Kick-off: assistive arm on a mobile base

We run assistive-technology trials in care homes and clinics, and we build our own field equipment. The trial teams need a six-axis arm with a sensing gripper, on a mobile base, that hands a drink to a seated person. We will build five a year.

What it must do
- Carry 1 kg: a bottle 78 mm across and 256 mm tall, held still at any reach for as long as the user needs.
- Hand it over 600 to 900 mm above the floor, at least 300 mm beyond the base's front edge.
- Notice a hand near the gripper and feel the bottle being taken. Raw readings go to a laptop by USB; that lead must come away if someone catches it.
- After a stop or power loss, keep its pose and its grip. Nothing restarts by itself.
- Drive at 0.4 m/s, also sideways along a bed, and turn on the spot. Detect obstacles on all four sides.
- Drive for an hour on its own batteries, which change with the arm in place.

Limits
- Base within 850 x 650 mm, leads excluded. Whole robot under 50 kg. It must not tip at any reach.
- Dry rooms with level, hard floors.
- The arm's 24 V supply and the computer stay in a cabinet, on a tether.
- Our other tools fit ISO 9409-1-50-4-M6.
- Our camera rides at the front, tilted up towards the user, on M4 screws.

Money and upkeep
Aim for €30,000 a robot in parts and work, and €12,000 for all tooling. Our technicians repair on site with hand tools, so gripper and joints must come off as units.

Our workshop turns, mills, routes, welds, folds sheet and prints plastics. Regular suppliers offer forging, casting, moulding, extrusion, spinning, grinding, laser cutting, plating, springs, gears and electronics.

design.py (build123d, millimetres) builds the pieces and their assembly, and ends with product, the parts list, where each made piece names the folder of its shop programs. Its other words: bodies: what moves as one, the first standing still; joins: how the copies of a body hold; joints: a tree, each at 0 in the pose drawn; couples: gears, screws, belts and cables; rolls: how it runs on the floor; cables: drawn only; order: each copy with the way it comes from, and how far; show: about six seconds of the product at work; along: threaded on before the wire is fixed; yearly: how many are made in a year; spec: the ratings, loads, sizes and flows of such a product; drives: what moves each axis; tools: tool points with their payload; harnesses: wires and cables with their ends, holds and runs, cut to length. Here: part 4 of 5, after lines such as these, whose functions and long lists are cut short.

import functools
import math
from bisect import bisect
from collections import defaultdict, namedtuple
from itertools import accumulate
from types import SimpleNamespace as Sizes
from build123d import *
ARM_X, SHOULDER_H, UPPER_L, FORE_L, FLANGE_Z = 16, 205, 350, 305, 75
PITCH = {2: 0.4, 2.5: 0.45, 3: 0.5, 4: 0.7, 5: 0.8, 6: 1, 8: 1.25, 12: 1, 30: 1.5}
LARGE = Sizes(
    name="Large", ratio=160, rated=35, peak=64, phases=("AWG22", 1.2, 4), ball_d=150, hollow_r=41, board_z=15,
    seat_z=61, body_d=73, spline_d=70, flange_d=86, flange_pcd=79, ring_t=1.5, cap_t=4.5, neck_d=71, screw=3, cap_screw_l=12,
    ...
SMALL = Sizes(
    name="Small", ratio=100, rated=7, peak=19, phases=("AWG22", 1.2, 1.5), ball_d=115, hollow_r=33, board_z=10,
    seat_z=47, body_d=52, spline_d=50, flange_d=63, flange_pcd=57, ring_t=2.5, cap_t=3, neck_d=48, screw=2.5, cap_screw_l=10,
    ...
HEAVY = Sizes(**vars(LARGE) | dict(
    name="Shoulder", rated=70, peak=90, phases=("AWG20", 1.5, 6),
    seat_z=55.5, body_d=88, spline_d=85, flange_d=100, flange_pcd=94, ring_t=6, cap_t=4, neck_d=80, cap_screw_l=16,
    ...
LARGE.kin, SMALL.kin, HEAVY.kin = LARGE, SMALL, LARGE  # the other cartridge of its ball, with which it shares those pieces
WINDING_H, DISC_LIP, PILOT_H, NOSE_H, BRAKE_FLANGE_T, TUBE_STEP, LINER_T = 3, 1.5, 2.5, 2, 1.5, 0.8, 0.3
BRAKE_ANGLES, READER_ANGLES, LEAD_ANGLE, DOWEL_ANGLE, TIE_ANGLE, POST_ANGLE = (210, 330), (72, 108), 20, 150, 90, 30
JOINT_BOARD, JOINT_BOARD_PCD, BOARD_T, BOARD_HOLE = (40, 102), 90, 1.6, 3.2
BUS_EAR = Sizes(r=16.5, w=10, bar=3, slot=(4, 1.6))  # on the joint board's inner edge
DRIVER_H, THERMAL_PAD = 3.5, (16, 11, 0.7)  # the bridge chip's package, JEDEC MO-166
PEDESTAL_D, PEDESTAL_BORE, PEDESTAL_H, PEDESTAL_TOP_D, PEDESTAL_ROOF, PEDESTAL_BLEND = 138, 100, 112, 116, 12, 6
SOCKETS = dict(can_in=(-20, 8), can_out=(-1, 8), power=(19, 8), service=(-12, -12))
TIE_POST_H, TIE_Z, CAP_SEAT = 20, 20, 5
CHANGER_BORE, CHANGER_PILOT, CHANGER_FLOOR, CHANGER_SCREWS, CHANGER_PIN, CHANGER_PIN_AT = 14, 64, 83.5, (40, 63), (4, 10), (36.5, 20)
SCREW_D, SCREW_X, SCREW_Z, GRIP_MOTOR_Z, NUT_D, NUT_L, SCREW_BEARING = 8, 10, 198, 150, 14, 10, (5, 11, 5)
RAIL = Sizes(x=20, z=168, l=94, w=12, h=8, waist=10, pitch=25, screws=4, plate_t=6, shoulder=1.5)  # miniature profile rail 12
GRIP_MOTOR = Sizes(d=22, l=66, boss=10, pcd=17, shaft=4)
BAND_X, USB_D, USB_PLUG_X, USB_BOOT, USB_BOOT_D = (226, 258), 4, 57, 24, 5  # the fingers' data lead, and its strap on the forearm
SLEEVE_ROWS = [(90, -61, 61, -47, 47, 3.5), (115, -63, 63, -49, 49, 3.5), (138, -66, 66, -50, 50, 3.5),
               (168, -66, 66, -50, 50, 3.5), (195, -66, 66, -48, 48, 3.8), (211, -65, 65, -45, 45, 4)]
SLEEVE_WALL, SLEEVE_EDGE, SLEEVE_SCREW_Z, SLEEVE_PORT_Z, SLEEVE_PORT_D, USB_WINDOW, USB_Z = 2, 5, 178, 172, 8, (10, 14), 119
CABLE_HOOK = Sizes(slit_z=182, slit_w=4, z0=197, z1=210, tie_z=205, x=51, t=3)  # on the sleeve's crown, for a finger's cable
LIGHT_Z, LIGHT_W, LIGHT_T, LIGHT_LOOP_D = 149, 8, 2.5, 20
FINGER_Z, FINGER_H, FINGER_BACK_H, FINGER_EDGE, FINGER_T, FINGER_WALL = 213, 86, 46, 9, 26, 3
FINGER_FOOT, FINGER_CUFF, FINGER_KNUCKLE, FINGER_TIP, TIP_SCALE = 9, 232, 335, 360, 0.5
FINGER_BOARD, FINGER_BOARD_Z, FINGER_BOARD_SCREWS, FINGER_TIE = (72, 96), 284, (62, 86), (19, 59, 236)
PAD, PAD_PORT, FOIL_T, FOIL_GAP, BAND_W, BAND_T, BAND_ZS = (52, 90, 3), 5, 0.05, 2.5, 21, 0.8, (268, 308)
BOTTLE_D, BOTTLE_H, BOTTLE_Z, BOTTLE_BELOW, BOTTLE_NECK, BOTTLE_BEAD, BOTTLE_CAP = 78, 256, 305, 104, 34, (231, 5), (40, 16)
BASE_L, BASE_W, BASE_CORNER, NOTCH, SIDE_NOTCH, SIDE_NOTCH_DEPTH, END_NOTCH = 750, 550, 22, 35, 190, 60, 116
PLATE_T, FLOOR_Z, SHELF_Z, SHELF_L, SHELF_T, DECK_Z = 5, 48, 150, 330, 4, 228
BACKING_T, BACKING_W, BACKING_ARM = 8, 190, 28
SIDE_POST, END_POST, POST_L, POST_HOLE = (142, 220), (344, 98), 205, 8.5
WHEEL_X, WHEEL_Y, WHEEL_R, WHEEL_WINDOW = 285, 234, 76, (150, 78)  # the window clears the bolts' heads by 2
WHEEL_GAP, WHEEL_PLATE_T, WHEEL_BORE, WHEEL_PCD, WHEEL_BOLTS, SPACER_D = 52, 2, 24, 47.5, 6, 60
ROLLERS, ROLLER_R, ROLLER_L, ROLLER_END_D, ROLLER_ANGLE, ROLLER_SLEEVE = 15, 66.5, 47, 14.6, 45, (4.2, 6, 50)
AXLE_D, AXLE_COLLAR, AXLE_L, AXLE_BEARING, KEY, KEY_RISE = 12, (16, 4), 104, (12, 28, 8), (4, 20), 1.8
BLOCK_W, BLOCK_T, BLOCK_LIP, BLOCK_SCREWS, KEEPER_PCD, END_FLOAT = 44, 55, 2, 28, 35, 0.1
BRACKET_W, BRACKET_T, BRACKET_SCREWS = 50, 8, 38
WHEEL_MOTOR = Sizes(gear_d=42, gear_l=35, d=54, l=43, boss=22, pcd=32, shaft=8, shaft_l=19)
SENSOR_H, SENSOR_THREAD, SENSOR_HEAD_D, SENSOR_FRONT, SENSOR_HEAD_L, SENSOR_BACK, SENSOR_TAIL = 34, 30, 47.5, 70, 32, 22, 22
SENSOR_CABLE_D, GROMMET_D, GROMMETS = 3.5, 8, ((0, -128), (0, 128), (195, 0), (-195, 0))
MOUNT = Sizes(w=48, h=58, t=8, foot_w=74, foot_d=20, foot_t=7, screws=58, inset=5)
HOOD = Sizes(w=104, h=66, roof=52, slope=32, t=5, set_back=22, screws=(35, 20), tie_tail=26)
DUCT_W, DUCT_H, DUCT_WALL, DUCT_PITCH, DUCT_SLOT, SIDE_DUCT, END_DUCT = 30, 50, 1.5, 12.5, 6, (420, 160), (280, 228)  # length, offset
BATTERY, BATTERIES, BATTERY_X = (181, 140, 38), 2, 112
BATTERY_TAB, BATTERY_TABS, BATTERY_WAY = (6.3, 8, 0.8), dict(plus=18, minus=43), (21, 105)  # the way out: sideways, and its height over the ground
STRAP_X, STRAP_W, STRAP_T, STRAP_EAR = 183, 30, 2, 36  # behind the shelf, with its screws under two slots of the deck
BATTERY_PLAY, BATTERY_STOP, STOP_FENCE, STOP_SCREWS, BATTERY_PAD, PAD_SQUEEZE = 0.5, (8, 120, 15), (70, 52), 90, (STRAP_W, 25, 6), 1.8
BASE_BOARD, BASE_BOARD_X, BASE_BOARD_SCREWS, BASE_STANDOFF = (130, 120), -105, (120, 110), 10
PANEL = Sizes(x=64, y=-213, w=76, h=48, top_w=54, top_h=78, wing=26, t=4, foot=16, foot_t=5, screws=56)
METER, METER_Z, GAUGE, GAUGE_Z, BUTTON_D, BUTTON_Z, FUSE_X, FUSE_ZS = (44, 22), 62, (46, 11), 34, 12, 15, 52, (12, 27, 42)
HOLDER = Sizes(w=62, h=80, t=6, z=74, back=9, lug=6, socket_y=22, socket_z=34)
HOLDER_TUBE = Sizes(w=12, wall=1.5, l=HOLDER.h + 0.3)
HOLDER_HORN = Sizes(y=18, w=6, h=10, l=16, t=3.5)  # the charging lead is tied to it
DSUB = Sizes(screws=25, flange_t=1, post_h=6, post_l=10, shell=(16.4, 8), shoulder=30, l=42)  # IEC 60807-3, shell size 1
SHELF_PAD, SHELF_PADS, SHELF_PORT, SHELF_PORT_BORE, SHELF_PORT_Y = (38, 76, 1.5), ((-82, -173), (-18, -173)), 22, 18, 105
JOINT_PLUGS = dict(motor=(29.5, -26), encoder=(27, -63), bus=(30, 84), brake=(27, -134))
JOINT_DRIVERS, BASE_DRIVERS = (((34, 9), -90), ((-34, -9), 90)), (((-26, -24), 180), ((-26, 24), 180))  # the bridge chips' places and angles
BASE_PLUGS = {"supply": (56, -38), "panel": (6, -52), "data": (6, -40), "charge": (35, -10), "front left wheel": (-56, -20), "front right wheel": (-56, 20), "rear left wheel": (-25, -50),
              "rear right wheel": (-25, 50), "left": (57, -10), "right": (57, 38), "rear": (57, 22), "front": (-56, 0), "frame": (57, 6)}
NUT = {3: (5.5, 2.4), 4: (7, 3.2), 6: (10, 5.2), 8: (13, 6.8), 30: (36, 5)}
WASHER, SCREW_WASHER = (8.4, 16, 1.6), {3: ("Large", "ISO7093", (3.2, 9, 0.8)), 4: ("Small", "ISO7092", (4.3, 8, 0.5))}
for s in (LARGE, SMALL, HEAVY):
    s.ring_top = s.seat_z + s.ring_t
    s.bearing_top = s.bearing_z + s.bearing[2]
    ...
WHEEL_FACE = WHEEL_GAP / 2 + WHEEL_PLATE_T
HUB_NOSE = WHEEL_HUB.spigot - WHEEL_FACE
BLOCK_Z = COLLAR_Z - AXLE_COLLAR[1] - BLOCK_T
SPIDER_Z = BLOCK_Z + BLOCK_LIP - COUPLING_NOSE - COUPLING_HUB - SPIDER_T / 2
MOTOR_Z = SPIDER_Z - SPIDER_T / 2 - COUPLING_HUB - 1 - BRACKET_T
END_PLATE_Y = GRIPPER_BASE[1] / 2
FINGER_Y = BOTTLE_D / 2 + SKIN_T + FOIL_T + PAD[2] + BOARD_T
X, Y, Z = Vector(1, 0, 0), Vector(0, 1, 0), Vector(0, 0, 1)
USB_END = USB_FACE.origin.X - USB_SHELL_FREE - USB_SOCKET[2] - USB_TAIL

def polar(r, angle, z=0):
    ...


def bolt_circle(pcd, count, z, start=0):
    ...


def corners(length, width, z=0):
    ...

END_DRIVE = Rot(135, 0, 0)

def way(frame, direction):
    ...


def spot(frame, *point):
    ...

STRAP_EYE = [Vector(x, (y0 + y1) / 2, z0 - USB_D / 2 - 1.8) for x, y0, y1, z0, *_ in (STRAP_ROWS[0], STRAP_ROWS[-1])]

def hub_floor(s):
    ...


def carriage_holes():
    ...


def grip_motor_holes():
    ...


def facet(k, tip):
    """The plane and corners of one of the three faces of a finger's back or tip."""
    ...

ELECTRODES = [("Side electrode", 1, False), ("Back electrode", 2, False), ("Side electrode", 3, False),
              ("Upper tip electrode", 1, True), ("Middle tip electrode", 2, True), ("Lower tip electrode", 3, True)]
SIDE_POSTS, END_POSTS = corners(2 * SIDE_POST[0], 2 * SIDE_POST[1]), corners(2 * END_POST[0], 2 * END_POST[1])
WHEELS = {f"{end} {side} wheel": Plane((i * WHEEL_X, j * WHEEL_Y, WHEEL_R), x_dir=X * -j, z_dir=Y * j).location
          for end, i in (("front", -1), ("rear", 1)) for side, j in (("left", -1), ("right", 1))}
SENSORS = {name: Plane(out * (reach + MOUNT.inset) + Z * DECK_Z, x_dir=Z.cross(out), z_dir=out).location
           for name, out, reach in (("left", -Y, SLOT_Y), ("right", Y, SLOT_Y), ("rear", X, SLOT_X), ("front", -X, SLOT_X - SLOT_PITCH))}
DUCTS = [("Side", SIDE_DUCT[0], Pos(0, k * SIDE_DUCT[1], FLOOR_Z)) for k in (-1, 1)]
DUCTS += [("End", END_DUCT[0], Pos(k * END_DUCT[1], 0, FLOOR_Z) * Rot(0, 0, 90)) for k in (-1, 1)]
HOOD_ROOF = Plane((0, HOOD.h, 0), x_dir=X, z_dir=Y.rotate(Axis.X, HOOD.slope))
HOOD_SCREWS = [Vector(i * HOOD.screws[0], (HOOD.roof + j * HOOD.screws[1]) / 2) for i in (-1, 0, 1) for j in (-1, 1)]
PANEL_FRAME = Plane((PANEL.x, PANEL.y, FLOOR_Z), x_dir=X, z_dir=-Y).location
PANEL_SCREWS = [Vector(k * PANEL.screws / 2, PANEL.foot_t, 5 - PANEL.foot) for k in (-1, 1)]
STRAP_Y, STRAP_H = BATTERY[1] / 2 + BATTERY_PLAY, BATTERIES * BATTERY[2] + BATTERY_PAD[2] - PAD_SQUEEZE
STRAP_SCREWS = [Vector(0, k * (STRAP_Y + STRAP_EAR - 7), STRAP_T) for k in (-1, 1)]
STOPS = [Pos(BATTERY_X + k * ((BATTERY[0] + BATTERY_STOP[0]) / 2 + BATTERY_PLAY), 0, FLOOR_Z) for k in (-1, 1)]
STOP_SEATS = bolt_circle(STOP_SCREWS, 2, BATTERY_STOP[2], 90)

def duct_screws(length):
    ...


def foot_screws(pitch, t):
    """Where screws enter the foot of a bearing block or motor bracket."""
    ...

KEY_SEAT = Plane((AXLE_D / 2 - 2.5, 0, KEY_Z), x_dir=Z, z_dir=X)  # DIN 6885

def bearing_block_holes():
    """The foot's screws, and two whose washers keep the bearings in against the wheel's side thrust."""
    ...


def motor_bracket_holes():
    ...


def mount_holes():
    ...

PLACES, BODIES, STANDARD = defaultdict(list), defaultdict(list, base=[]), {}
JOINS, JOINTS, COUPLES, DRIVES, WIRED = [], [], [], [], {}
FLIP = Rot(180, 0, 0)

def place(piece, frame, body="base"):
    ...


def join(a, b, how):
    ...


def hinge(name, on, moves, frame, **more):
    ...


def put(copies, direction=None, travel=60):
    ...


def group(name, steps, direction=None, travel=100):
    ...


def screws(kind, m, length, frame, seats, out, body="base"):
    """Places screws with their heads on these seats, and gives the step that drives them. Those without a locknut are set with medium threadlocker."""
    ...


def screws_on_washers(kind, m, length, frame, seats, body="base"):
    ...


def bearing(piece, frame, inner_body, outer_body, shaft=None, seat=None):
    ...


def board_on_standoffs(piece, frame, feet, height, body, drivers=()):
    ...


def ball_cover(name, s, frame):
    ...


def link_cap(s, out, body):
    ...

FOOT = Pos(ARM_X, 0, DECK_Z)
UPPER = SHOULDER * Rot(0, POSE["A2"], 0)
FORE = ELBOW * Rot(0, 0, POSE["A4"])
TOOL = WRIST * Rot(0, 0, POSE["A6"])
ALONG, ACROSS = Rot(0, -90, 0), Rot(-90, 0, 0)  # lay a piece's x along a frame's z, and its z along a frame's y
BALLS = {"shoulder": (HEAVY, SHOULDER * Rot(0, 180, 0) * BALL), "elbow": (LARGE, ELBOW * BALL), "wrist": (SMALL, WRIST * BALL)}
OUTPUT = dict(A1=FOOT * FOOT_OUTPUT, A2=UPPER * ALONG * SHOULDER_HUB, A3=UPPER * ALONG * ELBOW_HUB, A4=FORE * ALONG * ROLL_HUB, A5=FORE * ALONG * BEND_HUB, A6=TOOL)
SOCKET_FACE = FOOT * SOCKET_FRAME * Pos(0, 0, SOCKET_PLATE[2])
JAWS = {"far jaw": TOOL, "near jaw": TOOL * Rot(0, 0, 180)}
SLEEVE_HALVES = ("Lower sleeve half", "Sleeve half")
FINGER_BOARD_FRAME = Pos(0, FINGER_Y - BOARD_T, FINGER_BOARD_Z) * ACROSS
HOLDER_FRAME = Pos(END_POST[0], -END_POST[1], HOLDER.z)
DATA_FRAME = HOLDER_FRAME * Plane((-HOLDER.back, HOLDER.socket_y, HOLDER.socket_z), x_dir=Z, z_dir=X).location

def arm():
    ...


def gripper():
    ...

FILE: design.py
def wheel_unit(name, frame):
    """A mecanum wheel with its axle, bearings, coupling and motor. The top rollers of the four wheels point at the robot's middle."""
    out, at = way(frame, Z), lambda z: frame * Pos(0, 0, z)
    hand = 1 if frame.position.X * frame.position.Y > 0 else -1
    plate = "Right wheel plate" if hand > 0 else "Left wheel plate"
    wheel = [put(place("Wheel hub", frame, name)), put(place(plate, frame * FLIP * Pos(0, 0, WHEEL_GAP / 2), name), out, 20),
             put(place("Wheel spacer", at(-WHEEL_GAP / 2), name), out, 20), put(place(plate, at(WHEEL_GAP / 2), name), out, 20),
             screws("Cap", 5, 65, frame, bolt_circle(WHEEL_PCD, WHEEL_BOLTS, WHEEL_FACE), Z, name)]
    STANDARD["Cap screw M5x65"]["finish"] = "zinc steel"
    hinge(name, "base", name, frame, axis=Y)
    for k in range(ROLLERS):
        seat, roller = frame * Rot(0, 0, 360 * k / ROLLERS) * Pos(ROLLER_R, 0, 0) * Rot(-hand * ROLLER_ANGLE, 0, 0), f"{name} roller {k + 1}"
        tab = ROLLER_SLEEVE[2] / 2 + WHEEL_PLATE_T
        hinge(roller, name, roller, seat)
        join(tread := place("Roller", seat, roller), core := place("Roller core", seat, roller), "overmould")
        wheel += [*group(roller, [put(core), put(tread, way(seat, Z)), put(place("Roller sleeve", seat * Pos(0, 0, -ROLLER_SLEEVE[2] / 2), name), way(seat, Z))], way(seat, X), 30),
                  screws("Cap", 4, 60, seat, [Z * tab], Z, name), put(place("Locknut", seat * FLIP * Pos(0, 0, tab), name), way(seat, -Z), 10)]
    housing, axle = place("Bearing block", at(BLOCK_Z)), place("Axle", frame, name)
    inner, outer = (bearing("Axle bearing", at(BLOCK_Z + z), name, "base", axle) for z in (BLOCK_LIP, BLOCK_T - AXLE_BEARING[2]))
    coupling = [place(piece, at(SPIDER_Z), name) for piece in ("Axle coupling hub", "Coupling spider", "Motor coupling hub")]
    motor = [place("Wheel gearbox", at(MOTOR_Z)), place("Wheel motor", at(MOTOR_Z)), place("Wheel motor shaft", at(MOTOR_Z), name)]
    join(coupling[0], axle, "clamp")  # each hub has its own screw across the slit, which isn't drawn
    join(coupling[2], motor[2], "clamp")
    DRIVES.append({"joint": name, "by": [motor[0], motor[2]], "rated": 5, "peak": 12, "speed": 390})
    spacer = place("Bearing spacer", at(BLOCK_Z + BLOCK_LIP + AXLE_BEARING[2]), name)
    steps = [put(housing), *group(name + " axle", [put(axle), put(outer, -out, 70), put(spacer, -out, 70), put(inner, -out, 70)], out),
             *screws_on_washers("Button", 3, 6, at(BLOCK_Z), bearing_block_holes()[1].mouths),
             put(place("Key", frame * KEY_SEAT.location, name), way(frame, X), 10), put(coupling, -out, 30),
             *group(name + " motor", [put(place("Motor bracket", at(MOTOR_Z))), put(motor, -out, 30),
                                      screws("Sunk", 4, 16, at(MOTOR_Z), motor_bracket_holes()[0].mouths, Z)], -out, 30),
             *group(name, wheel, out), put(place("Axle washer", at(HUB_NOSE), name), out), {**screws("Cap", 5, 12, at(HUB_NOSE), [Z * 2], Z, name), "travel": 65}]
    return [*group(name + " unit", steps, Z),
            screws("Button", 5, 16, at(BLOCK_Z), [p - Y * PLATE_T for p in foot_screws(BLOCK_SCREWS, BLOCK_T)], -Y),
            screws("Button", 4, 12, at(MOTOR_Z), [p - Y * PLATE_T for p in foot_screws(BRACKET_SCREWS, BRACKET_T)], -Y)]


def sensor(name, frame):
    out, axis = way(frame, Z), frame * Pos(0, SENSOR_H, 0)
    mount = place({"front": "Sensor hood", "rear": "Rear sensor mount"}.get(name, "Side sensor mount"), frame)
    feet, seat = mount_holes()[1].mouths, axis * Pos(0, 0, -HOOD.set_back * (name == "front"))
    steps = [put(mount, Z), screws("Button", 6, 20, frame, [p + Y * MOUNT.foot_t for p in feet], Y),
             put([place("Nut M6", Pos(spot(frame, p - Y * PLATE_T)) * FLIP) for p in feet], -Z, 15)]
    if name == "front":
        roof = frame * HOOD_ROOF.location
        steps += [screws("Button", 4, 12, roof, HOOD_SCREWS, Z), put([place("Locknut", roof * Pos(p - Z * HOOD.t) * FLIP) for p in HOOD_SCREWS], way(roof, -Z), 8)]
    back = axis * Pos(0, 0, -MOUNT.t - NUT[30][1])
    steps += [*group(name + " sensor", [put([place(f"Sensor {part}", seat) for part in ("barrel", "head", "transducer", "tail")]), put(place("Sensor nut", axis), -out)], out),
              put(place("Sensor nut", back), -out, 65)]
    if name == "front":
        join(tie := place("Sensor tie", back), f"Sensor barrel-{len(SENSORS)}", "tie")
        steps.append({"put": [tie], "in_place": "wound"})
    return steps


def on_posts(piece, posts, z, direction=Z):
    return put([place(piece, Pos(p + Z * z)) for p in posts], direction, POST_L)


def panel():
    plate = place("Panel", PANEL_FRAME)
    instruments = [place(piece, PANEL_FRAME * Pos(0, y)) for piece, y in (("Meter", METER_Z), ("Charge gauge", GAUGE_Z))]
    seats = [("Stop button", Y * BUTTON_Z)] + [(piece, Vector(FUSE_X, y)) for piece, y in zip(("Fuse holder", "Main switch", "Fuse holder"), FUSE_ZS)]
    for instrument in instruments:
        join(instrument, plate, "snap")
    return [put(plate, Z), screws("Button", 4, 10, PANEL_FRAME, PANEL_SCREWS, Y),
            put(instruments + [place(piece, PANEL_FRAME * Pos(p)) for piece, p in seats], -Y, 30),
            put([place("Panel nut", PANEL_FRAME * Pos(p - Z * (PANEL.t + 2))) for _, p in seats], Y, 15)]


def battery_stops():
    return [step for stop in STOPS for step in (put(place("Battery stop", stop), Z), screws("Button", 4, 20, stop, STOP_SEATS, Z))]


def battery():
    """Two flat packs in series, which go in and out of the finished base: strap off, tabs pulled, and each is lifted and drawn out at the rear,
    between the shelf and the motors, and between the socket holder and the far post."""
    frame, (aside, level), steps = Pos(STRAP_X, 0, FLOOR_Z), BATTERY_WAY, []
    for z in (FLOOR_Z + k * BATTERY[2] for k in range(BATTERIES)):
        steps.append(put(place("Battery", Pos(BATTERY_X, 0, z)), Z) | {"path": [Z * (level - z), Y * aside, X * BASE_L / 2]})
    strap = place("Battery strap", frame)
    pads = [place("Battery pad", frame * Pos(0, k * ((BATTERY[1] - BATTERY_PAD[1]) / 2 - 3), STRAP_H - BATTERY_PAD[2] + PAD_SQUEEZE / 2)) for k in (-1, 1)]
    for pad in pads:
        join(pad, strap, "glue")
    padded, fitting = group("battery strap", [put(strap), put(pads, -Z)], Z)
    return [*steps, padded, fitting | {"path": [Z * STRAP_H, Y * BASE_W]},
            screws("Button", 4, 10, frame, STRAP_SCREWS, Z) | {"path": [Z * (SHELF_Z - FLOOR_Z), Y * BASE_W]}]


def robot():
    floor, nut_h = Pos(0, 0, FLOOR_Z), NUT[8][1]
    steps = [put(place("Floor plate", Pos(0, 0, FLOOR_Z - PLATE_T)))]
    for name, frame in WHEELS.items():
        steps += wheel_unit(name, frame)
    steps += panel()
    for kind, length, frame in DUCTS:
        steps += [put(place(f"{kind} duct", frame), Z), {**screws("Button", 4, 6, frame, duct_screws(length), Z), "travel": 60}]
    posts = SIDE_POSTS + END_POSTS
    steps += [*battery_stops(), *board_on_standoffs("Base board", floor * Pos(BASE_BOARD_X, 0), corners(*BASE_BOARD_SCREWS), BASE_STANDOFF, "base", BASE_DRIVERS),
              on_posts("Post", posts, DECK_Z + 9), on_posts("Nut M8", posts, FLOOR_Z - PLATE_T - nut_h, -Z),
              on_posts("Washer M8", posts, FLOOR_Z), on_posts("Nut M8", posts, FLOOR_Z + WASHER[2]),
              on_posts("Nut M8", END_POSTS[3:], HOLDER.z - WASHER[2] - nut_h), on_posts("Washer M8", END_POSTS[3:], HOLDER.z - WASHER[2]),
              *group("data socket", [put(place("Socket holder", HOLDER_FRAME)), put(place("Holder tube", HOLDER_FRAME), Z, 90), put(place("Data socket", DATA_FRAME), X, 20),
                                     put([place("Jack post", DATA_FRAME * Pos(p)) for p in bolt_circle(DSUB.screws, 2, DSUB.flange_t)], X, 12),
                                     put([place("Nut M3", DATA_FRAME * Pos(p) * FLIP * Rot(0, 0, 30)) for p in bolt_circle(DSUB.screws, 2, -HOLDER.t)], -X, 10)], Z, POST_L),
              on_posts("Washer M8", END_POSTS[3:], HOLDER.z + HOLDER_TUBE.l), on_posts("Nut M8", END_POSTS[3:], HOLDER.z + HOLDER_TUBE.l + WASHER[2]),
              put([place(f"{kind} duct lid", frame) for kind, _, frame in DUCTS], Z, 20),
              on_posts("Nut M8", SIDE_POSTS, SHELF_Z - SHELF_T - nut_h), put(shelf := place("Shelf", Pos(0, 0, SHELF_Z - SHELF_T)), Z, 100),
              on_posts("Nut M8", SIDE_POSTS, SHELF_Z), put(pads := [place("Shelf pad", Pos(*p, SHELF_Z)) for p in SHELF_PADS], Z),
              put(ports := [place("Shelf grommet", Pos(0, k * SHELF_PORT_Y, SHELF_Z)) for k in (-1, 1)], Z, 15),
              on_posts("Nut M8", SIDE_POSTS, DECK_Z - PLATE_T - BACKING_T - nut_h), on_posts("Nut M8", END_POSTS, DECK_Z - PLATE_T - nut_h)]
    for pad in pads:
        join(pad, shelf, "glue")
    for port in ports:
        join(port, shelf, "snap")
    foot, links = arm()
    grommets = [place("Grommet", Pos(*p, DECK_Z)) for p in GROMMETS]
    for grommet in grommets:
        join(grommet, "Deck-1", "snap")
    deck = [put(place("Deck", Pos(0, 0, DECK_Z - PLATE_T))), put(grommets, Z, 15), *[step for name, frame in SENSORS.items() for step in sensor(name, frame)],
            put(place("Backing plate", Pos(0, 0, DECK_Z - PLATE_T - BACKING_T)), -Z), *foot]
    steps += [*group("deck", deck, Z), on_posts("Washer M8", posts, DECK_Z), on_posts("Dome nut", posts, DECK_Z + WASHER[2]), *battery(), *links, *gripper(),
              *link_cap(LARGE, OUTPUT["A2"], "upper arm"), *link_cap(LARGE, OUTPUT["A3"], "upper arm"), *link_cap(SMALL, OUTPUT["A5"], "forearm")]
    for name, ball in BALLS.items():
        steps += ball_cover(name, *ball)
    join(strap := place("Cable strap", FORE * ALONG, "forearm"), "Forearm-1", "tie")
    usb, coupler, tie = (place(piece, TOOL * ALONG, "hand") for piece in ("USB plug", "USB socket", "Cable tie"))
    for a, b, how in ((tie, usb, "tie"), (tie, "Lower sleeve half-1", "tie"), (coupler, usb, "press")):
        join(a, b, how)
    steps += [{"put": [strap], "in_place": "wound"}, put(usb, way(TOOL, -X), 20), {"put": [tie], "in_place": "wound"}, put(coupler, way(TOOL, -Z), 10)]
    plugs = [place({"power": "Power plug", "service": "Socket cap"}.get(name, "Bus plug"), SOCKET_FACE * Pos(*p)) for name, p in SOCKETS.items()]
    locks = [place("Thumb screw", DATA_FRAME * Pos(p)) for p in bolt_circle(DSUB.screws, 2, DSUB.shoulder)]
    upright = TOOL * Pos(-BOTTLE_BELOW, 0, BOTTLE_Z) * Rot(0, 90, 0)
    bottle = [place("Bottle", upright, "bottle"), place("Bottle cap", upright * Pos(0, 0, BOTTLE_H), "bottle")]
    # The skins' friction holds the bottle, 2 x 60 N x 0.7 against 10 N when full; it is free only once the jaws open
    JOINTS.append({"name": "bottle", "type": "slide", "on": "hand", "moves": "bottle", "at": spot(TOOL, 0, 0, BOTTLE_Z), "axis": way(TOOL, Z), "range": [0, 110], "loose": True})
    return steps + [put(plugs, X, 20) | {"path": [X * 40, Y * -300]}, put(place("Data plug", DATA_FRAME), X, 20), put(locks, X, 30), put(bottle, way(TOOL, Z), 120)]


ORDER = robot()


# ================================================================ Wiring

# Arm: a supply outside gives three rails through the pedestal's power socket, 3 A on average and 14 A for a moment in all: +24V_DRIVE for the motors (slow fuse
#   8 A, with a soft start), +24V_AUX for brakes, gate supplies and jaws (2.5 A, fuse 3.15 A), and +24V for the logic (0.5 A, fuse 0.8 A). It also clamps the
#   braking energy. Fine-stranded PTFE wires take the rails and a twisted CAN pair through the hollow axes, from joint board to joint board and on to the gripper
#   board. As far as the wrist, +24V_DRIVE and GND each have two wires and two contacts: 12 A, against 11.95 A of all three fuses.
#   Each axis has a tail of its own, which stays in its cartridge; pedestal and links have leads that plug onto the tails, so the modules part at plug pairs.
#   A tail is tied on the bench, lying straight with its axis at mid travel. Its wires bear 2500 degrees of twist a metre, and get 1810 on the 94 mm that lie
#   along a large axis and 2130 on the 80 mm of A5, whose liner they fill by 46 %.
# CAN, 500 kbit/s, runs from the computer through the pedestal's sockets to the base board, and is terminated at these two ends; the arm is a stub of 1.8 m.
# Joint board: a DRV8432 for each axis drives the motor's three phases and warns of heat; a transistor switches the brake; SPI reads the encoders at 3.3 V.
#   A2's motor takes 6 A rms at its rating, through AWG20; the controller holds every joint to its rating, which keeps A2 off the 7.4 A of its peak torque.
# Gripper board: a DRV8871 drives the jaws (1 A), a transistor the light ring (0.1 A); I2C reads each finger's seven electrodes. The readings go to the
#   controller by CAN; USB serves to record their raw values.
# Base: two packs in series (25.6 V, 29.2 V on charge through a diode and a fuse) feed the logic through the main switch (1 A), and the drives through a fuse (10 A) and
#   two relays. Two DRV8432 drive the four wheels (2.3 A each at 5 N m; they skid at about 1.9 A, and the controller holds the sum to 10 A); their encoders and
#   the four range sensors (24 V, 60 mA) go to the base board, its CAN to the D-sub. One lead bonds the frame to GND.
# Stop: a safety relay in the supply, with its own reset, reads the mushroom buttons that user and operator have at hand, and, with test pulses on pins 4 and 8
#   of the D-sub, one contact of the panel's button. It cuts +24V_DRIVE and +24V_AUX, so the brakes shut, while the lead screws, which lock themselves, keep the grip.
#   It also cuts PERMIT on pin 9, which feeds the coils of the wheels' relays through the button's other contact; these then lay the motors on a brake resistor.
# Release after a stop: a hold-to-run key on the supply gives +24V_AUX alone. The jaws then open, and the brake that the operator picks lets go while its bridge
#   shorts the motor, so that this axis can be moved slowly by hand.
BUS = ("+24V_DRIVE", "+24V_DRIVE", "+24V_AUX", "CANH", "GND", "GND", "+24V", "CANL")
HAND_BUS = ("+24V_AUX", "+24V", "CANH", "GND", "GND", "CANL")
WHEEL_COLOURS = ("red", "orange", "yellow", "black", "brown", "blue")
SIGNAL_COLOURS = ("red", "black", "yellow", "grey", "white", "blue", "violet")
# Each tail's plug pair, in its output's frame: the lead that it mates with, where it lies, and the way back to the tail's tie
PAIRS = dict(A1=("Foot bus.b", (-18, 0, 137), (0.5, 0, -1)), A2=("Upper arm bus.a", (26, 0, 112), (-1, 0, 0)), A3=("Upper arm bus.b", (26, 0, 112), (-1, 0, 0)),
             A4=("Forearm bus.a", (-8, 0, 132), (0.45, 0, -1)), A5=("Forearm bus.b", (23, -3, 86), (-1, 0, 0.6)))
HARNESSES = []

CUTS = {"A1 motor": [95], "A1 encoder": [55], "A1 brake": [80], "A2 motor": [95], "A2 encoder": [55], "A2 brake": [80], "A4 motor": [95], "A4 encoder": [55],
        "A4 brake": [80], "A3 motor": [95], "A3 encoder": [55], "A3 brake": [80], "A6 motor": [85], "A6 encoder": [50], "A6 brake": [65], "A5 motor": [85],
        "A5 encoder": [50], "A5 brake": [65], "A1 tail": [44, 148, 28], "A2 tail": [44, 138, 26], "A3 tail": [44, 138, 26], "A4 tail": [44, 138, 22],
        "A5 tail": [44, 113, 23], "Foot bus": [65, 65, 65, 55, 55], "Upper arm bus": [305], "Forearm bus": [230], "Hand bus": [44, 133, 72],
        "Grip motor": [38], "Light": [68], "Electrodes 1": [88, 88, 88, 88, 88, 88, 56], "Finger 1": [86, 130, 50],
        "Electrodes 2": [88, 88, 88, 88, 88, 88, 56], "Finger 2": [86, 130, 50], "Front left wheel": [125], "Front right wheel": [125],
        "Rear left wheel": [655], "Rear right wheel": [655], "Supply": [70, 70, 70, 260, 120, 140], "Battery link": [75], "Panel": [70, 70, 85, 255],
        "Base CAN": [535], "Stop loop": [345], "Left sensor": [62, 235], "Right sensor": [62, 210], "Rear sensor": [98, 422], "Front sensor": [62, 170],
        "Charging lead": [525, 540], "Bonding lead": [460], "Arm supply": [920], "CAN in": [815], "CAN out": [820], "Base data": [490]}


def harness(name, after, ends, runs, holds=None, **conductors):
    """Runs list their ends, holds and points; the free lengths between them come from CUTS in turn."""
    cuts = iter(CUTS.get(name, ()))
    runs = [run if isinstance(run, dict) else {"via": run} for run in runs]
    for run in runs:
        run["via"] = [x for stop in run["via"][:-1] for x in ([stop, next(cuts, 0)] if isinstance(stop, str) else [stop])] + run["via"][-1:]
    HARNESSES.append({"name": name, "after": after, "ends": ends, "holds": holds or {}, "runs": runs, **conductors})


def socket_of(board, number, threaded=False):
    """A lead that is threaded through a bore gets its housing afterwards."""
    return {"board": board, "ref": f"J{number}", "fitted_in_place": threaded, "keyed": "by the length of its lead"}


def end_on(copy, frame, at, out, by="lead", row=None, **more):
    return {"on": copy, "by": by, "at": spot(frame, at), "out": way(frame, out), **({"row": way(frame, row)} if row else {}), **more}


def open_end(x, y, d):
    return {"by": "open", "at": Vector(x, y, d / 2 + 0.2), "out": -polar(1, 35)}


def hold(frame, at, along, **how):
    return {**how, "at": spot(frame, at), "along": way(frame, along)}


def via(frame, *points):
    return [spot(frame, Vector(p)) for p in points]


def straight(nets, a, b, size, amps):
    return [[net, f"{a}.{k}", f"{b}.{k}", f"{size} {colour}", amps] for k, (net, colour) in enumerate(zip(nets, SIGNAL_COLOURS), 1)]


def cable(kind, d, a, b, nets, amps, pins=range(1, 8)):
    return {"kind": kind, "d": d, "from": a, "to": b, "cores": [[net, str(pin), str(pin), colour, amps] for net, pin, colour in zip(nets, pins, SIGNAL_COLOURS)]}


def bus_wires(drive, aux, sources=None, sockets=BUS):
    """For the amps of +24V_DRIVE and +24V_AUX; wherever the drive rail runs, it and GND have two wires each."""
    count = 2 if drive else 1
    kinds = {"+24V_DRIVE": (20, "red", drive / count), "GND": (20, "black", (drive + aux + 0.5) / count), "+24V_AUX": (24, "violet", aux),
             "+24V": (26, "orange", 0.5), "CANH": (26, "twisted yellow", 0.05), "CANL": (26, "twisted blue", 0.05)}
    return [[net, sources[net] if sources else f"a.{BUS.index(net) + k}", f"b.{sockets.index(net) + k}", f"AWG{gauge} PTFE flex {colour}", amps]
            for net, (gauge, colour, amps) in kinds.items() if amps for k in range(1, 1 + min(count, BUS.count(net)))]


def pair_end(axis, body, tail=False, **more):
    """One half of the plug pair behind an axis."""
    lead, at, back = PAIRS[axis]
    return {"by": "Nano-Fit 2x4", "mates": lead if tail else f"{axis} tail.b", "body": body, "at": spot(OUTPUT[axis], at),
            "out": way(OUTPUT[axis], Vector(back).normalized() * (1 if tail else -1)), "row": way(OUTPUT[axis], Y), **more}


def over_the_rim(s, frame, plug, height):
    """Up through the joint board's middle, and over to a socket."""
    (r, angle), top = JOINT_PLUGS[plug], s.board_z + BOARD_T
    return via(frame, polar(13, angle, top), polar(14, angle, top + height), polar(r / 2 + 7, angle, top + height + 8))


def wire_arm():
    through = {}
    for k, ((_, frame), axes) in enumerate(zip(BALLS.values(), (("A1", "A2"), ("A4", "A3"), ("A6", "A5")))):
        for n, axis in enumerate(axes, 1):
            board, half = f"Joint board-{k + 1}", frame * Rot(0, 0, 180 * (n - 1))
            case, (s, stator, reader, magnet) = half * END_DRIVE, WIRED[axis]
            leads = dict(motor=(1, stator, polar(s.lead_r, LEAD_ANGLE, s.stator_z - WINDING_H), [f"{p}{n}" for p in "UVW"], *s.phases, 19),
                         encoder=(2, reader, Vector(0, s.brake_d / 2 - 2, s.tube_z), ["+3V3", "GND", "SCK", "MISO", f"ROTOR{n}", f"OUTPUT{n}"], "AWG30", 0.9, 0.05, 9),
                         brake=(4, magnet, polar(s.brake_pcd / 2, 160, s.brake_seat), ["+24V_AUX", f"BRAKE{n}"], "AWG26", 0.9, 0.25, 10))
            for name, (number, copy, at, nets, size, pitch, amps, height) in leads.items():
                contacts = {"amps": 6.5} if size == "AWG20" else {}  # Micro-Fit 3.0, three ways, wire to board, on this wire
                harness(f"{axis} {name}", board, {"a": end_on(copy, case, at, -Z, row=Z.cross(at).normalized(), pitch=pitch),
                                                  "b": socket_of(board, number + 4 * (n - 1), name == "motor") | contacts},
                        [["a", *via(case, *[(at.X, at.Y, z) for z in [s.brake_z] * (name == "motor") + [s.tube_z - 3]]), *over_the_rim(s, half, name, height), "b"]], wires=straight(nets, "a", "b", size + " PTFE", amps))
            (r, angle), top = JOINT_PLUGS["bus"], s.board_z + BOARD_T
            through[axis] = Sizes(socket=socket_of(board, 4 * n - 1, True), ear={axis: hold(half, polar(BUS_EAR.r - 2.6, angle, top - BOARD_T / 2), polar(0.35, angle, 1), tie=board)},
                                  way=[*via(case, Z * s.face_z, Z * s.gear_z, Z * s.tube_z, X * 2.5), axis, *via(half, polar(r / 2 + 8, angle, top + 25))])
    tie = lambda axis, floor, bridge: hold(OUTPUT[axis], Z * (floor + TIE_Z), Z, tie=bridge)
    loads = {"base": (8, 2.5), "upper arm": (6, 2), "forearm": (3, 1.5)}
    for axis, body, floor, bridge in (("A1", "base", LARGE.face_z + PEDESTAL_ROOF, "Large tie bridge-1"), ("A2", "upper arm", hub_floor(LARGE), "Large tie bridge-2"),
                                      ("A3", "upper arm", hub_floor(LARGE), "Large tie bridge-3"), ("A4", "forearm", hub_floor(LARGE), "Large tie bridge-4"),
                                      ("A5", "forearm", hub_floor(SMALL), "Small tie bridge-1")):
        harness(f"{axis} tail", bridge, {"a": through[axis].socket, "b": pair_end(axis, body, True)}, [["a", *through[axis].way[::-1], "tie", "b"]],
                {"tie": tie(axis, floor, bridge), **through[axis].ear}, wires=bus_wires(*loads[body]))
    rear = lambda name, copy: end_on(copy, SOCKET_FACE, Vector(*SOCKETS[name], -10), -Z, "solder", X, pitch=2.2)
    can = ("can_in", "can_out", "service")  # pins to CiA 303: 1 screen, 3 ground, 4 high, 5 low
    harness("Foot bus", "Power socket-1",
            {"power": rear("power", "Power socket-1"), "b": pair_end("A1", "base"), **{name: rear(name, f"Bus socket-{k}") for k, name in enumerate(can, 1)}},
            [*[[name, "fork"] for name in SOCKETS], ["fork", *via(FOOT, (-16, 0, 44), (-24, 0, 52)), "b"]], {"fork": hold(FOOT, Vector(6, 0, 48), -X)},
            wires=bus_wires(*loads["base"], {"+24V": "power.1", "+24V_AUX": "power.2", "GND": "power.3", "+24V_DRIVE": "power.4", "CANH": "can_in.4", "CANL": "can_in.5"}) + [
                ["GND", "power.3", "can_in.3", "AWG26 PTFE black", 0.05], *[
                    [net, f"{a}.{pin}", f"{b}.{pin}", f"AWG26 PTFE {colour}", 0.05] for a, b in zip(can, can[1:])
                    for net, pin, colour in (("SCREEN", 1, "grey"), ("GND", 3, "black"), ("CANH", 4, "twisted yellow"), ("CANL", 5, "twisted blue"))]])
    # The upper arm's pairs and the wrist's lie under the link caps. The forearm's lead has slack to come out of the roll hub, where it is plugged first.
    for body, first, second, last, inside in (("upper arm", "A2", "A3", "@elbow module", via(UPPER * ALONG, (85, 110, 18), (UPPER_L / 2, 110, -16), (UPPER_L - 85, 110, 18))),
                                              ("forearm", "A4", "A5", "Small tie bridge-1", via(FORE * ALONG, (158, 22, 22), (180, 36, -21), (204, 49, 19), (230, 63, -17), (255, 74, 8)))):
        harness(f"{body.capitalize()} bus", f"{body.capitalize()}-1", {"a": pair_end(first, body, after=f"@{body} link"), "b": pair_end(second, body, after=last)},
                [{"via": ["a", *inside, "b"], "cover": "braid"}], wires=bus_wires(*loads[body]))
    harness("Hand bus", "Small tie bridge-2", {"a": through["A6"].socket, "b": socket_of("Gripper board-1", 1) | {"after": "@gripper"}},
            [["a", *through["A6"].way[::-1], "tie", *via(TOOL, (-1, -1, 122), (-8, -11, 136), (-16, -20, 142)), "b"]],
            {"tie": tie("A6", CHANGER_FLOOR, "Small tie bridge-2"), **through["A6"].ear}, wires=bus_wires(0, 1, sockets=HAND_BUS))


def wire_gripper():
    board, back = "Gripper board-1", END_PLATE_Y - GRIP_MOTOR.l
    harness("Grip motor", "@jaw drive", {"a": end_on("Grip motor-1", TOOL, Vector(2, back, GRIP_MOTOR_Z), -Y, row=X, pitch=1), "b": socket_of(board, 2)},
            [["a", *via(TOOL, (2, -33, 146)), "b"]], wires=straight(["M1", "M2", "+3V3", "GND", "A", "B"], "a", "b", "AWG26 PTFE", 1))
    harness("Light", "@jaw drive", {"a": end_on("Light ring-1", TOOL, Vector(SLEEVE_ROWS[2][4] + LIGHT_T / 2, 0, LIGHT_Z + LIGHT_W), Z, "solder", Y, pitch=2, after="Light ring-1"),
                                    "b": socket_of(board, 5)},
            [{"via": ["a", *via(TOOL, (54, 0, SLEEVE_PORT_Z - 4), (49, 1, SLEEVE_PORT_Z - 1), (43, 4, SLEEVE_PORT_Z - 5), (35, 12, 150)), "b"], "dressed": True}],
            wires=straight(["+24V", "LIGHT"], "a", "b", "AWG26 PTFE", 0.1))
    for n, (jaw, frame) in enumerate(JAWS.items(), 1):
        sensing, port = f"Finger board-{n}", Vector(FINGER_H / 2, FINGER_Y + 6.5, FINGER_CUFF - 6.5)
        foils = [f"{piece}-{2 * n - (k == 1) if piece == 'Side electrode' else n}" for piece, k, _ in ELECTRODES]
        ends = {f"e{i}": end_on(foil, frame * facet(k, tip)[0].location, Vector(), -Z, "solder", after=foil) for i, (foil, (_, k, tip)) in enumerate(zip(foils, ELECTRODES), 1)}
        ends["e7"] = end_on(f"Pad electrode-{n}", frame * FINGER_BOARD_FRAME, Z * -PAD[2], Z, "solder")
        slack = [via(frame * FINGER_BOARD_FRAME, *([(5 * s, -10, 17), (17 * s, -8, 15), (17 * s, -42, 11)] if tip else [(6 * s, -42, 16), (20 * s, -44, 13), (23 * s, -20, 9)]))
                 for tip in (False, True) for s in (1, 0.55 - 1.1 * tip, -1)] + [via(frame * FINGER_BOARD_FRAME, (0, -20, 18), (0, -5, 18))]
        harness(f"Electrodes {n}", f"Finger-{n}", {"a": socket_of(sensing, 2), **ends}, [["a", *loop, name] for name, loop in zip(ends, slack)],
                wires=[[name.upper(), f"a.{name[1]}", f"{name}.1", f"AWG30 silicone {colour}", 0.01] for name, colour in zip(ends, SIGNAL_COLOURS)])
        harness(f"Finger {n}", f"@{jaw} finger", {"a": socket_of(board, 2 + n), "b": socket_of(sensing, 1, True) | {"after": sensing}},
                [{"via": ["a", *via(frame, (40, -11, 152), (42, -3, 174), (46, 0, 187), (CABLE_HOOK.x - 0.5, 0, 197)), "sleeve"], "dressed": True},
                 ["sleeve", *via(frame, (53, 3, 226), (62, 22, 238), (62, 46, 229), port + X * 4, port - X * 6), "finger",
                  *via(frame, (2, FINGER_Y + 17, 238), (-2, FINGER_Y + 18, 250)), "b"]],
                {"sleeve": hold(frame, Vector(CABLE_HOOK.x, 0, CABLE_HOOK.tie_z), Z, tie=f"{SLEEVE_HALVES[2 - n]}-1", after=f"{SLEEVE_HALVES[2 - n]}-1"),
                 "finger": hold(frame, Vector(FINGER_TIE), -X, tie=f"Finger-{n}", after=f"Finger band-{2 * n}")},
                wires=straight(["+3V3", "GND", f"SDA{n}>SDA", f"SCL{n}>SCL"], "a", "b", "AWG28 silicone", 0.02))


def wire_base():
    board, here, duct_x, duct_y = "Base board-1", Location(), END_DUCT[1], SIDE_DUCT[1]
    plug = {name: socket_of(board, k, name in SENSORS) for k, name in enumerate(BASE_PLUGS, 1)}
    above = lambda name, x, y, z=100: Vector(*BASE_PLUGS[name], z) + Vector(BASE_BOARD_X + x, y)
    for n, (name, frame) in enumerate(WHEELS.items(), 1):
        i, j = frame.position.X / WHEEL_X, frame.position.Y / WHEEL_Y
        way_in = [(-duct_x, 25, 76), (-200, 25, 82), above(name, -14, 0, 96)] if i < 0 else [
            (duct_x + 10, 26, 74), (duct_x, 45, 64), (duct_x, 130, 60), (duct_x - 5, duct_y - 5, 60), (200, duct_y, 58), (0, duct_y + 4, 56), (-113, duct_y + 6, 58),
            (-125, duct_y - 4, 62), (-125, duct_y - 28, 70), (-128, 100, 85), above(name, 0, 14 * j, 96)]
        harness(name.capitalize(), board, {"a": end_on(f"Wheel motor-{n}", here, Vector(i * (WHEEL_X - WHEEL_MOTOR.d / 2), j * 2 * DUCT_PITCH, WHEEL_R), X * -i, row=Z, pitch=1.3), "b": plug[name]},
                [{"via": ["a", *[(x, j * y, z) for x, y, z in way_in[:-1]], way_in[-1], "b"], "cover": "braid",
                  **({"in": f"Side duct-{n - 2}", "dressed": True} if i > 0 else {})}],
                wires=[[net, f"a.{k + 1}", f"b.{k + 1}", f"AWG{26 if k % 3 else 20} PTFE {colour}", 0.02 if k % 3 else 2.5]
                       for k, (net, colour) in enumerate(zip((f"MA{n}", "+3V3", f"A{n}", f"MB{n}", "GND", f"B{n}"), WHEEL_COLOURS))])
    behind = lambda copy, x, y, depth, pitch: end_on(copy, PANEL_FRAME, Vector(x, y, -depth), -Z, "solder", Y, pitch=pitch)
    fuses = dict(drives="Fuse holder-1", logic="Main switch-1", charge="Fuse holder-2")
    tab = lambda n, pole: end_on(f"Battery-{n}", PLACES["Battery"][n - 1], Vector(BATTERY_TABS[pole], -BATTERY[1] / 2 - BATTERY_TAB[1], BATTERY[2] / 2), -Y,
                                 "spade 6.3", after=f"Battery-{n}")
    harness("Battery link", "Battery-1", {"a": tab(1, "plus"), "b": tab(2, "minus")}, [["a", (142, -108, 86), "b"]], wires=[["LINK", "a.1", "b.1", "AWG16 PTFE blue", 10]])
    harness("Supply", board, {"plus": tab(2, "plus"), "minus": tab(1, "minus"), "b": plug["supply"], **{name: behind(copy, FUSE_X, y, 16, 5) for (name, copy), y in zip(fuses.items(), FUSE_ZS)}},
            [*[[name, (112.5, -duct_y - 14, 65 + 10 * k), (106, -duct_y, 68 + 7 * k), "duct"] for k, name in enumerate(fuses)],
             {"via": ["duct", (-5, -duct_y - 3, 78), (-25, 14 - duct_y, 80), (-28, -90, 96), above("supply", 4, -14, 104), "b"], "cover": "tape"},
             *[["duct", (k * DUCT_PITCH - 6, 5 - duct_y, z), (k * DUCT_PITCH, DUCT_W / 2 - duct_y, z), name] for name, k, z in (("plus", 10, 84), ("minus", 12, 68))]],
            {"duct": hold(here, Vector(80, 3 - duct_y, 78), -X)},
            wires=[[net, a, b, f"AWG16 PTFE {colour}", amps] for net, a, b, colour, amps in (
                ("BATTERY", "plus.1", "drives.1", "red", 10), ("BATTERY", "drives.1", "logic.1", "red", 5), ("BATTERY", "logic.1", "charge.1", "red", 5),
                ("+24V_FUSED", "drives.2", "b.1", "red", 9.5), ("+24V", "logic.2", "b.2", "orange", 0.5), ("GND", "minus.1", "b.3", "black", 10), ("CHARGE", "charge.2", "b.4", "yellow", 5))])
    fittings = dict(stop=behind("Stop button-1", 0, BUTTON_Z, 16, 4), gauge=behind("Charge gauge-1", 0, GAUGE_Z, 14, 2.5), meter=behind("Meter-1", 0, METER_Z - 6, 14, 2.5))
    harness("Panel", board, {**fittings, "b": plug["panel"]},
            [*[[name, (62.5, -duct_y - 18, 63 + 11 * k), (60, -duct_y - 9, 63 + 9 * k), "duct"] for k, name in enumerate(fittings)],
             {"via": ["duct", (-80, -duct_y - 6, 68), (-100, 14 - duct_y, 72), above("panel", 0, -16, 90), "b"], "in": "Side duct-1"}],
            {"duct": hold(here, Vector(25, -duct_y - 8, 67), -X)},
            wires=[[net, a, f"b.{k}", f"AWG26 {colour}", 0.05] for k, (net, a, colour) in enumerate(zip(
                ("PERMIT", "COIL", "+24V", "GND", "+24V", "GND"), ("stop.1", "stop.2", "gauge.1", "gauge.2", "meter.1", "meter.2"), ("red", "white", "red", "black", "red", "black")), 1)])
    data_pins = lambda pins: end_on("Data socket-1", DATA_FRAME, Vector(sum(x for x, _ in pins.values()) / len(pins), 0, -7), -Z, "solder",
                                    pins={pin: spot(DATA_FRAME, *p, -7) for pin, p in pins.items()})
    # The socket's wires cross the end duct aslant through its slots, which keep them off the coupling and the battery's strap.
    slot = lambda k: [Vector(duct_x + wall * DUCT_W / 2, (wall - 1 - k) * DUCT_PITCH, FLOOR_Z + DUCT_H - 14) for wall in (1, -1)]
    harness("Base CAN", "@data socket", {"a": data_pins({"7": (-1.4, -1.4), "2": (-2.8, 1.4), "3": (0, 1.4), "9": (4.2, -1.4)}), "b": plug["data"]},
            [{"via": ["a", (285, -74, 103), *slot(7), (200, -121, 86), (110, -132, 114), (-40, -112, 118), above("data", 12, -14, 106), "b"], "cover": "twisted"}],
            wires=[[net, f"a.{pin}", f"b.{k}", f"AWG26 {colour}", 0.05] for k, (net, pin, colour) in enumerate((("CANH", 7, "yellow"), ("CANL", 2, "blue"), ("GND", 3, "black"), ("PERMIT", 9, "red")), 1)])
    harness("Stop loop", "Side duct lid-1", {"a": behind("Stop button-1", 3.5, BUTTON_Z, 16, 4), "b": data_pins({"4": (2.8, 1.4), "8": (1.4, -1.4)})},
            [{"via": ["a", (76, -186, 65), (90, -185, 90), (105, -168, 110), (160, -140, 106), (198, -133, 87), *slot(8)[::-1], (285, -83, 105), "b"], "cover": "twisted"}],
            wires=[["STOP_OUT", "a.1", "b.4", "AWG26 white", 0.05], ["STOP_BACK", "a.2", "b.8", "AWG26 brown", 0.05]])
    down = dict(left=[(-4, -SHELF_PORT_Y, SHELF_Z), (-12, -85, 128), above("left", 4, -16, 108)],
                right=[(-4, SHELF_PORT_Y, SHELF_Z), (-14, 88, 124), above("right", 6, 14, 104)],
                rear=[(175, 30, 172), (35, 100, 172), (4, SHELF_PORT_Y, SHELF_Z), (-4, 75, 122), above("rear", 12, 10, 104)],
                front=[(-190, 0, 160), above("front", -10, 0, 106)])
    for n, (name, frame) in enumerate(zip(SENSORS, PLACES["Sensor tail"]), 1):
        harness(f"{name.capitalize()} sensor", "@deck", {"a": end_on(f"Sensor tail-{n}", frame, Z * (-SENSOR_BACK - SENSOR_TAIL), -Z), "b": plug[name]},
                [["a", "deck", *down[name], "b"]], {"deck": hold(here, Vector(*GROMMETS[n - 1], DECK_Z - PLATE_T / 2), -Z, by=f"Grommet-{n}")},
                cables=[cable("3x0.14 black cable", SENSOR_CABLE_D, "a", "b", ("+24V", "GND", f"RANGE{n}"), 0.06)])
    horn = HOLDER_FRAME * Pos(HOLDER_HORN.l / 2 + 2 - HOLDER.back - HOLDER.t, HOLDER_HORN.y, HOLDER.h + HOLDER_HORN.h)
    harness("Charging lead", "Shelf grommet-2", {"a": plug["charge"], "b": open_end(745, 165, 5)},
            [{"via": ["a", above("charge", 8, -12, 122), (-20, -66, 134), (4, -SHELF_PORT_Y, SHELF_Z), (30, -104, 168), (200, -88, 168), "horn"], "cover": "braid"},
             ["horn", (380, -72, 158), (422, -55, 122), (495, 20, 40), (600, 95, 5), "b"]],
            {"horn": hold(horn, Z * 2.8, X, tie="Socket holder-1")},
            wires=[["GND", "a.1", "b.1", "AWG16 black", 5], ["CHARGER", "a.2", "b.2", "AWG16 red", 5]])
    post = SIDE_POSTS[3] + Z * DECK_Z
    harness("Bonding lead", "@deck", {"a": end_on("Post-4", here, post, -X, "ring M8", Z), "b": plug["frame"]},
            [["a", *[post + p for p in ((-28, 0, 14), (-40, -2, 34), (-52, -6, 20), (-50, -8, -8), (-55, 5, -45))], (30, -140, 166), (0, -SHELF_PORT_Y - 5, SHELF_Z),
              (-8, -75, 112), above("frame", 14, -18, 104), "b"]], wires=[["GND", "a.1", "b.1", "AWG22 black", 0.1]])
    outside = lambda name, copy, drawn, by: end_on(copy, SOCKET_FACE, Vector(*SOCKETS[name], 46), Z, by, drawn=drawn)
    tethers = [("Arm supply", outside("power", "Power socket-1", "Power plug-1", "M12 power 4"), "4x2.5 black cable", 9, ("+24V", "+24V_AUX", "GND", "+24V_DRIVE"), 11, (1, 2, 3, 4),
                [(255, 30, 346), (349, 50, 356), (445, 80, 320), (490, 110, 218), (480, 170, 70), (560, 170, 12)], (715, 215)),
               ("CAN in", outside("can_in", "Bus socket-1", "Bus plug-1", "M12 5"), "4x0.25 screened twisted pink cable", 6, ("SCREEN", "GND", "CANH", "CANL"), 0.05, (1, 3, 4, 5),
                [(205, -28, 304), (312, -50, 274), (385, -42, 228), (425, -15, 160), (494, 62, 60), (605, 121, 10)], (735, 182)),
               ("CAN out", outside("can_out", "Bus socket-2", "Bus plug-2", "M12 5"), "4x0.25 screened twisted pink cable", 6, ("SCREEN", "GND", "CANH", "CANL"), 0.05, (1, 3, 4, 5),
                [(205, -14, 310), (312, -38, 286), (395, -34, 238), (440, -2, 165), (505, 80, 66), (605, 136, 12)], (727, 195)),
               ("Base data", end_on("Data socket-1", DATA_FRAME, Z * DSUB.l, Z, "D-sub 9", drawn="Data plug-1"), "6x0.14 screened grey cable", 5,
                ("CANL", "GND", "STOP_OUT", "CANH", "STOP_BACK", "PERMIT"), 0.05, (2, 3, 4, 7, 8, 9),
                [(420, -70, 85), (455, -40, 45), (520, 20, 10)], (755, 148))]
    for name, plug_end, kind, d, nets, amps, pins, points, last in tethers:
        harness(name, "Data plug-1", {"a": plug_end, "b": open_end(*last, d)}, [["a", *points, "b"]], cables=[cable(kind, d, "a", "b", nets, amps, pins)])


def trailing_lead():
    eye = via(FORE * ALONG, *[STRAP_EYE[1] + (STRAP_EYE[0] - STRAP_EYE[1]) * k for k in (0, 1)], (205, 42, -38), (175, 18, -42), (152, -16, -36), (132, -44, -10), (116, -42, 32))
    course = {"hand": via(TOOL, *[(-USB_PLUG_X - out, 0, USB_END - z) for out, z in ((0, 0), (2, 12))]), "wrist": [(70, -48, 868), (135, -58, 888)],
              "forearm": [(172, -10, 935), (152, 45, 958), (128, 72, 930), *eye], "upper arm": [(145, -20, 680), (170, 22, 555)],
              "base": [(200, 10, 430), (330, -15, 335), (420, -25, 230), (435, -20, 140), (520, 15, 80), (660, 55, 8), (720, 90, 3), (770, 125, 3)]}
    bodies, points = zip(*[(body, Vector(p)) for body, part in course.items() for p in part])
    return [[body, p, (after - before).normalized()] for body, before, p, after in zip(bodies, points[:1] + points, points, points[1:] + points[-1:])]


wire_arm()
wire_gripper()
wire_base()


# ================================================================ Parts list


def made(material, finish, folder=None):
    return {"folder": folder, "material": material, "finish": finish}


def bought(name, material, finish, grams, *threads):
    return {"bought": name, "material": material, "finish": finish, "grams": grams, **({"threads": list(threads)} if threads else {})}


def thread(male, d, z0, z1):
    return {"male": male, "d": d, "pitch": PITCH[d], "from": [0, 0, z0], "to": [0, 0, z1]}


def threads_of(patterns):
    return [{"male": False, "d": h.d, "pitch": PITCH[h.d], "from": m, "to": m + h.along * h.depth} for h in patterns for m in h.mouths]


def bearing_rings(piece, name, grams):
    return {f"{piece} {race} ring": bought(name, "bearing steel", "bright steel", round(share * grams, 1)) for race, share in (("inner", 0.4), ("outer", 0.6))}


def cartridge_pieces(s, gear, gear_g, motor, motor_g, main_g):
    pieces = {
        "ball housing": made(ALUMINIUM, POLISHED), "motor carrier": made("aluminium 7075-T6", "aluminium"),
        "rotor shaft": made(STAINLESS, "stainless steel"), "spline ring": made(STAINLESS, "stainless steel"), "bearing cap": made(STAINLESS, "stainless steel"),
        "output flange": made(STAINLESS, "stainless steel"), "clamp disc": made("alloy steel 42CrMo4", "bright steel"),
        "circular spline": bought(gear, "cast iron", "grey steel", gear_g[0]), "flexspline": bought(gear, "alloy steel", "bright steel", gear_g[1]),
        "wave generator": bought(gear, "bearing steel", "bright steel", gear_g[2]),
        "stator": bought(motor, "electrical steel and copper", "copper", motor_g[0]), "rotor": bought(motor, "steel and magnets", "grey steel", motor_g[1]),
        "lip seal": bought("shaft seal {} x {} x {}, NBR".format(*s.seal), "rubber NBR", "black rubber", 4),
        **bearing_rings("output bearing", "slim crossed roller bearing {} x {} x {}".format(*s.bearing), main_g)}
    return {f"{s.name} {piece}": entry for piece, entry in pieces.items()}


def shared_pieces(s, brake, brake_g, rear, front):
    encoder = f"dual magnetic ring encoder {s.ring_d} mm, 17 bit on the rotor, absolute on the output, SPI, 3.3 V"
    sealed = "ball bearing {}-2RS with contact seals, {} x {} x {}"
    pieces = {
        "ball cover": made(SHEET, POLISHED), "link cap": made("PA12", NAVY + " plastic"), "tie bridge": made("PA12", "white plastic"),
        "brake magnet": bought(brake, "steel and copper", "zinc steel", brake_g[0]), "brake armature": bought(brake, "steel", "blackened steel", brake_g[1]),
        "encoder reader": bought(encoder, "PBT-GF30", "black plastic", 4), "motor code ring": bought(encoder, "steel", "blackened steel", 5),
        "output code ring": bought(encoder, "steel", "blackened steel", 3),
        "tube liner": bought(f"thin-wall nylon tube {s.tube_bore} x {LINER_T}, one end flared", "PA12", "white plastic", 0.3),
        "lead bush": bought(f"thin-wall nylon tube {s.lead_d} x {LINER_T}", "PA12", "white plastic", 0.1),
        # The seals of the rotor's bearings keep the gear's grease off the brake.
        **bearing_rings("rear bearing", sealed.format(rear, *s.rear_bearing), 7), **bearing_rings("front bearing", sealed.format(front, *s.front_bearing), 3 if s is LARGE else 1.2)}
    return {f"{s.name} {piece}": entry for piece, entry in pieces.items()}


ALUMINIUM, SHEET, STAINLESS, POLISHED, NAVY = "aluminium 6061-T6", "aluminium 5052-H32", "stainless steel 303", "polished nickel", "#2b3350"
WHEEL_GEARMOTOR = "planetary gear motor 42 mm, 81 to 1, 65 rpm, 5 N m, with a 54 mm rare-earth DC motor, 24 V 45 W, and magnetic encoder"
GRIP_GEARMOTOR = "planetary gear motor 22 mm, 24 V, 600 rpm, 0.14 N m, encoder"
RIGHT_SET, LEFT_SET = (f"lead screw Tr8 x 2, {hand} hand, with bronze nut" for hand in ("right", "left"))
PROFILE_RAIL = f"profile rail and carriage miniature 12, long, {RAIL.l} long, 3.72 kN"
COUPLING = "jaw coupling size 14 with clamp hubs 8 and 12, 12.5 N m"
ULTRASONIC = "ultrasonic sensor M30 x 1.5, 3.4 m, 24 V, analogue output"
DUCT, FLASK = "slotted wiring duct 30 x 50 with lid", "drinking bottle 0.9 l with cap"
PIECES = {
    **cartridge_pieces(LARGE, "strain wave reducer, short cup component set 20, 160 to 1, 35 N m, peak 64 N m", (72, 24, 54),
                       "frameless torque motor 50 x 10, bore 20, 24 V, 0.37 N m, 2000 rpm", (82, 38), 84),
    **cartridge_pieces(HEAVY, "strain wave reducer, short cup component set 25, 160 to 1, 75 N m, peak 123 N m", (120, 40, 85),
                       "frameless torque motor 68 x 8, bore 36, 24 V, 0.7 N m, 2000 rpm", (125, 63), 98),
    **shared_pieces(LARGE, "permanent-magnet brake 0.5 N m, 24 V 6 W, bore 17", (58, 16), "6803", "6701"),
    **cartridge_pieces(SMALL, "strain wave reducer, short cup component set 14, 100 to 1, 7 N m, peak 19 N m", (30, 10, 22),
                       "frameless torque motor 38 x 7, bore 15, 24 V, 0.12 N m, 1200 rpm", (38, 16), 21),
    **shared_pieces(SMALL, "permanent-magnet brake 0.2 N m, 24 V 4 W, bore 12", (26, 9), "6801", "MR128"),
    "Joint board": made("FR4", "green"), "Base board": made("FR4", "green"), "Gripper board": made("FR4", "green"), "Finger board": made("FR4", "green"),
    "Heat bridge": made(ALUMINIUM, "aluminium"), "Wrist heat bridge": made(ALUMINIUM, "aluminium"),
    "Thermal pad": bought("self-adhesive acrylic thermal gap pad {} x {}, 1 thick and pressed to {}, 5 W/m K".format(*THERMAL_PAD), "TPE", "grey rubber", 0.4),
    "Heat sink": bought("bonded heat sink 19 x 19 x 14 with two feet, 18.5 K/W", "aluminium", "black paint", 6),
    "Pedestal": made(ALUMINIUM, POLISHED), "Socket plate": made(ALUMINIUM, "#1c2466 paint"), "Link adapter": made(ALUMINIUM, "aluminium"),
    "Shoulder adapter": made(ALUMINIUM, "aluminium"),
    "Upper arm": made("aluminium A356", NAVY + " paint"), "Forearm": made("aluminium A356", NAVY + " paint"),
    "Tool flange": made("aluminium 7075-T6", POLISHED), "Changer disc": made(ALUMINIUM, POLISHED), "Changer ring": made(ALUMINIUM, POLISHED),
    "Gripper base": made(ALUMINIUM, "aluminium"), "End plate": made(ALUMINIUM, "aluminium"), "Rail plate": made(ALUMINIUM, "aluminium"), "Jaw": made(ALUMINIUM, "aluminium"),
    **{piece: made("PA12", "#332f33 plastic") for piece in (*SLEEVE_HALVES, "Palm")},
    "Finger": made("PA12", "#e9e6cf plastic"), "Foam pad": made("foam", "grey foam"), "Pad skin": made("rubber NR", "grey rubber"),
    **{piece: made("copper", "copper") for piece in ("Pad electrode", *[e[0] for e in ELECTRODES])},
    "Floor plate": made(ALUMINIUM, "aluminium"), "Shelf": made(ALUMINIUM, "aluminium"), "Deck": made(ALUMINIUM, "aluminium"), "Backing plate": made(ALUMINIUM, "aluminium"),
    "Left wheel plate": made(SHEET, "aluminium"), "Right wheel plate": made(SHEET, "aluminium"), "Battery strap": made(SHEET, "aluminium"),
    "Roller": made("rubber NR", "#55585c rubber"), "Roller core": made("brass C260", "brass"), "Roller sleeve": made("stainless steel 304", "stainless steel"),
    "Battery stop": made("PETG", "black plastic"), "Battery pad": made("foam", "black foam"), "Wheel spacer": made("acetal (POM)", "#c9cbcc plastic"),
    "Wheel hub": made(ALUMINIUM, "aluminium"), "Axle": made(STAINLESS, "stainless steel"), "Bearing block": made(ALUMINIUM, "aluminium"),
    "Bearing spacer": made(ALUMINIUM, "aluminium"), "Motor bracket": made(ALUMINIUM, "aluminium"), "Holder tube": made("aluminium 6063-T6", "aluminium"),
    "Side sensor mount": made("PETG", "#1f2f9a plastic", "sensor_mount"), "Rear sensor mount": made("PETG", "#f47a12 plastic", "sensor_mount"),
    "Sensor hood": made("PETG", "#c8141e plastic"), "Panel": made("PETG", "#1f2f9a plastic"), "Socket holder": made("PETG", "#2f66b0 plastic"),
    "Power socket": bought("M12 power panel socket, L-coded, 4 pins, 16 A", "brass", "nickel", 16, thread(True, 12, 0, -10), thread(True, 12, 3, 12)),

    "Bus socket": bought("M12 panel socket, A-coded, 5 pins", "brass", "nickel", 14, thread(True, 12, 0, -10), thread(True, 12, 3, 12)),
    "Power plug": bought("M12 power plug, L-coded, 4 pins, 16 A", "PA6", "black plastic", 22, thread(False, 12, 4, 12)),
    "Bus plug": bought("M12 plug, A-coded, 5 pins", "PA6", "black plastic", 18, thread(False, 12, 4, 12)),
    "Socket cap": bought("M12 screw cap", "PA6", "black plastic", 2, thread(False, 12, 4, 12)),
    "Lead screw": bought(RIGHT_SET, "stainless steel", "stainless steel", 34), "Lead nut": bought(RIGHT_SET, "bronze", "bronze", 9),
    "Left lead screw": bought(LEFT_SET, "stainless steel", "stainless steel", 34), "Left lead nut": bought(LEFT_SET, "bronze", "bronze", 9),
    "Grip motor": bought(GRIP_GEARMOTOR, "steel", "steel", 105, *threads_of(grip_motor_holes())), "Grip motor shaft": bought(GRIP_GEARMOTOR, "steel", "steel", 2),
    "Motor pulley": bought("timing pulley GT2, 20 teeth, D-bore 4", "aluminium", "aluminium", 2), "Screw pulley": bought("timing pulley GT2, 20 teeth, D-bore 5", "aluminium", "aluminium", 2),
    "Belt": bought("timing belt GT2 158 x 6", "rubber CR", "black rubber", 1), "Guide rail": bought(PROFILE_RAIL, "bearing steel", "ground steel", 61),
    "Guide carriage": bought(PROFILE_RAIL, "bearing steel", "ground steel", 54, *threads_of(carriage_holes())),
    **bearing_rings("Screw bearing", "BEARING 685", 2), **bearing_rings("Axle bearing", "BEARING 6001", 21),
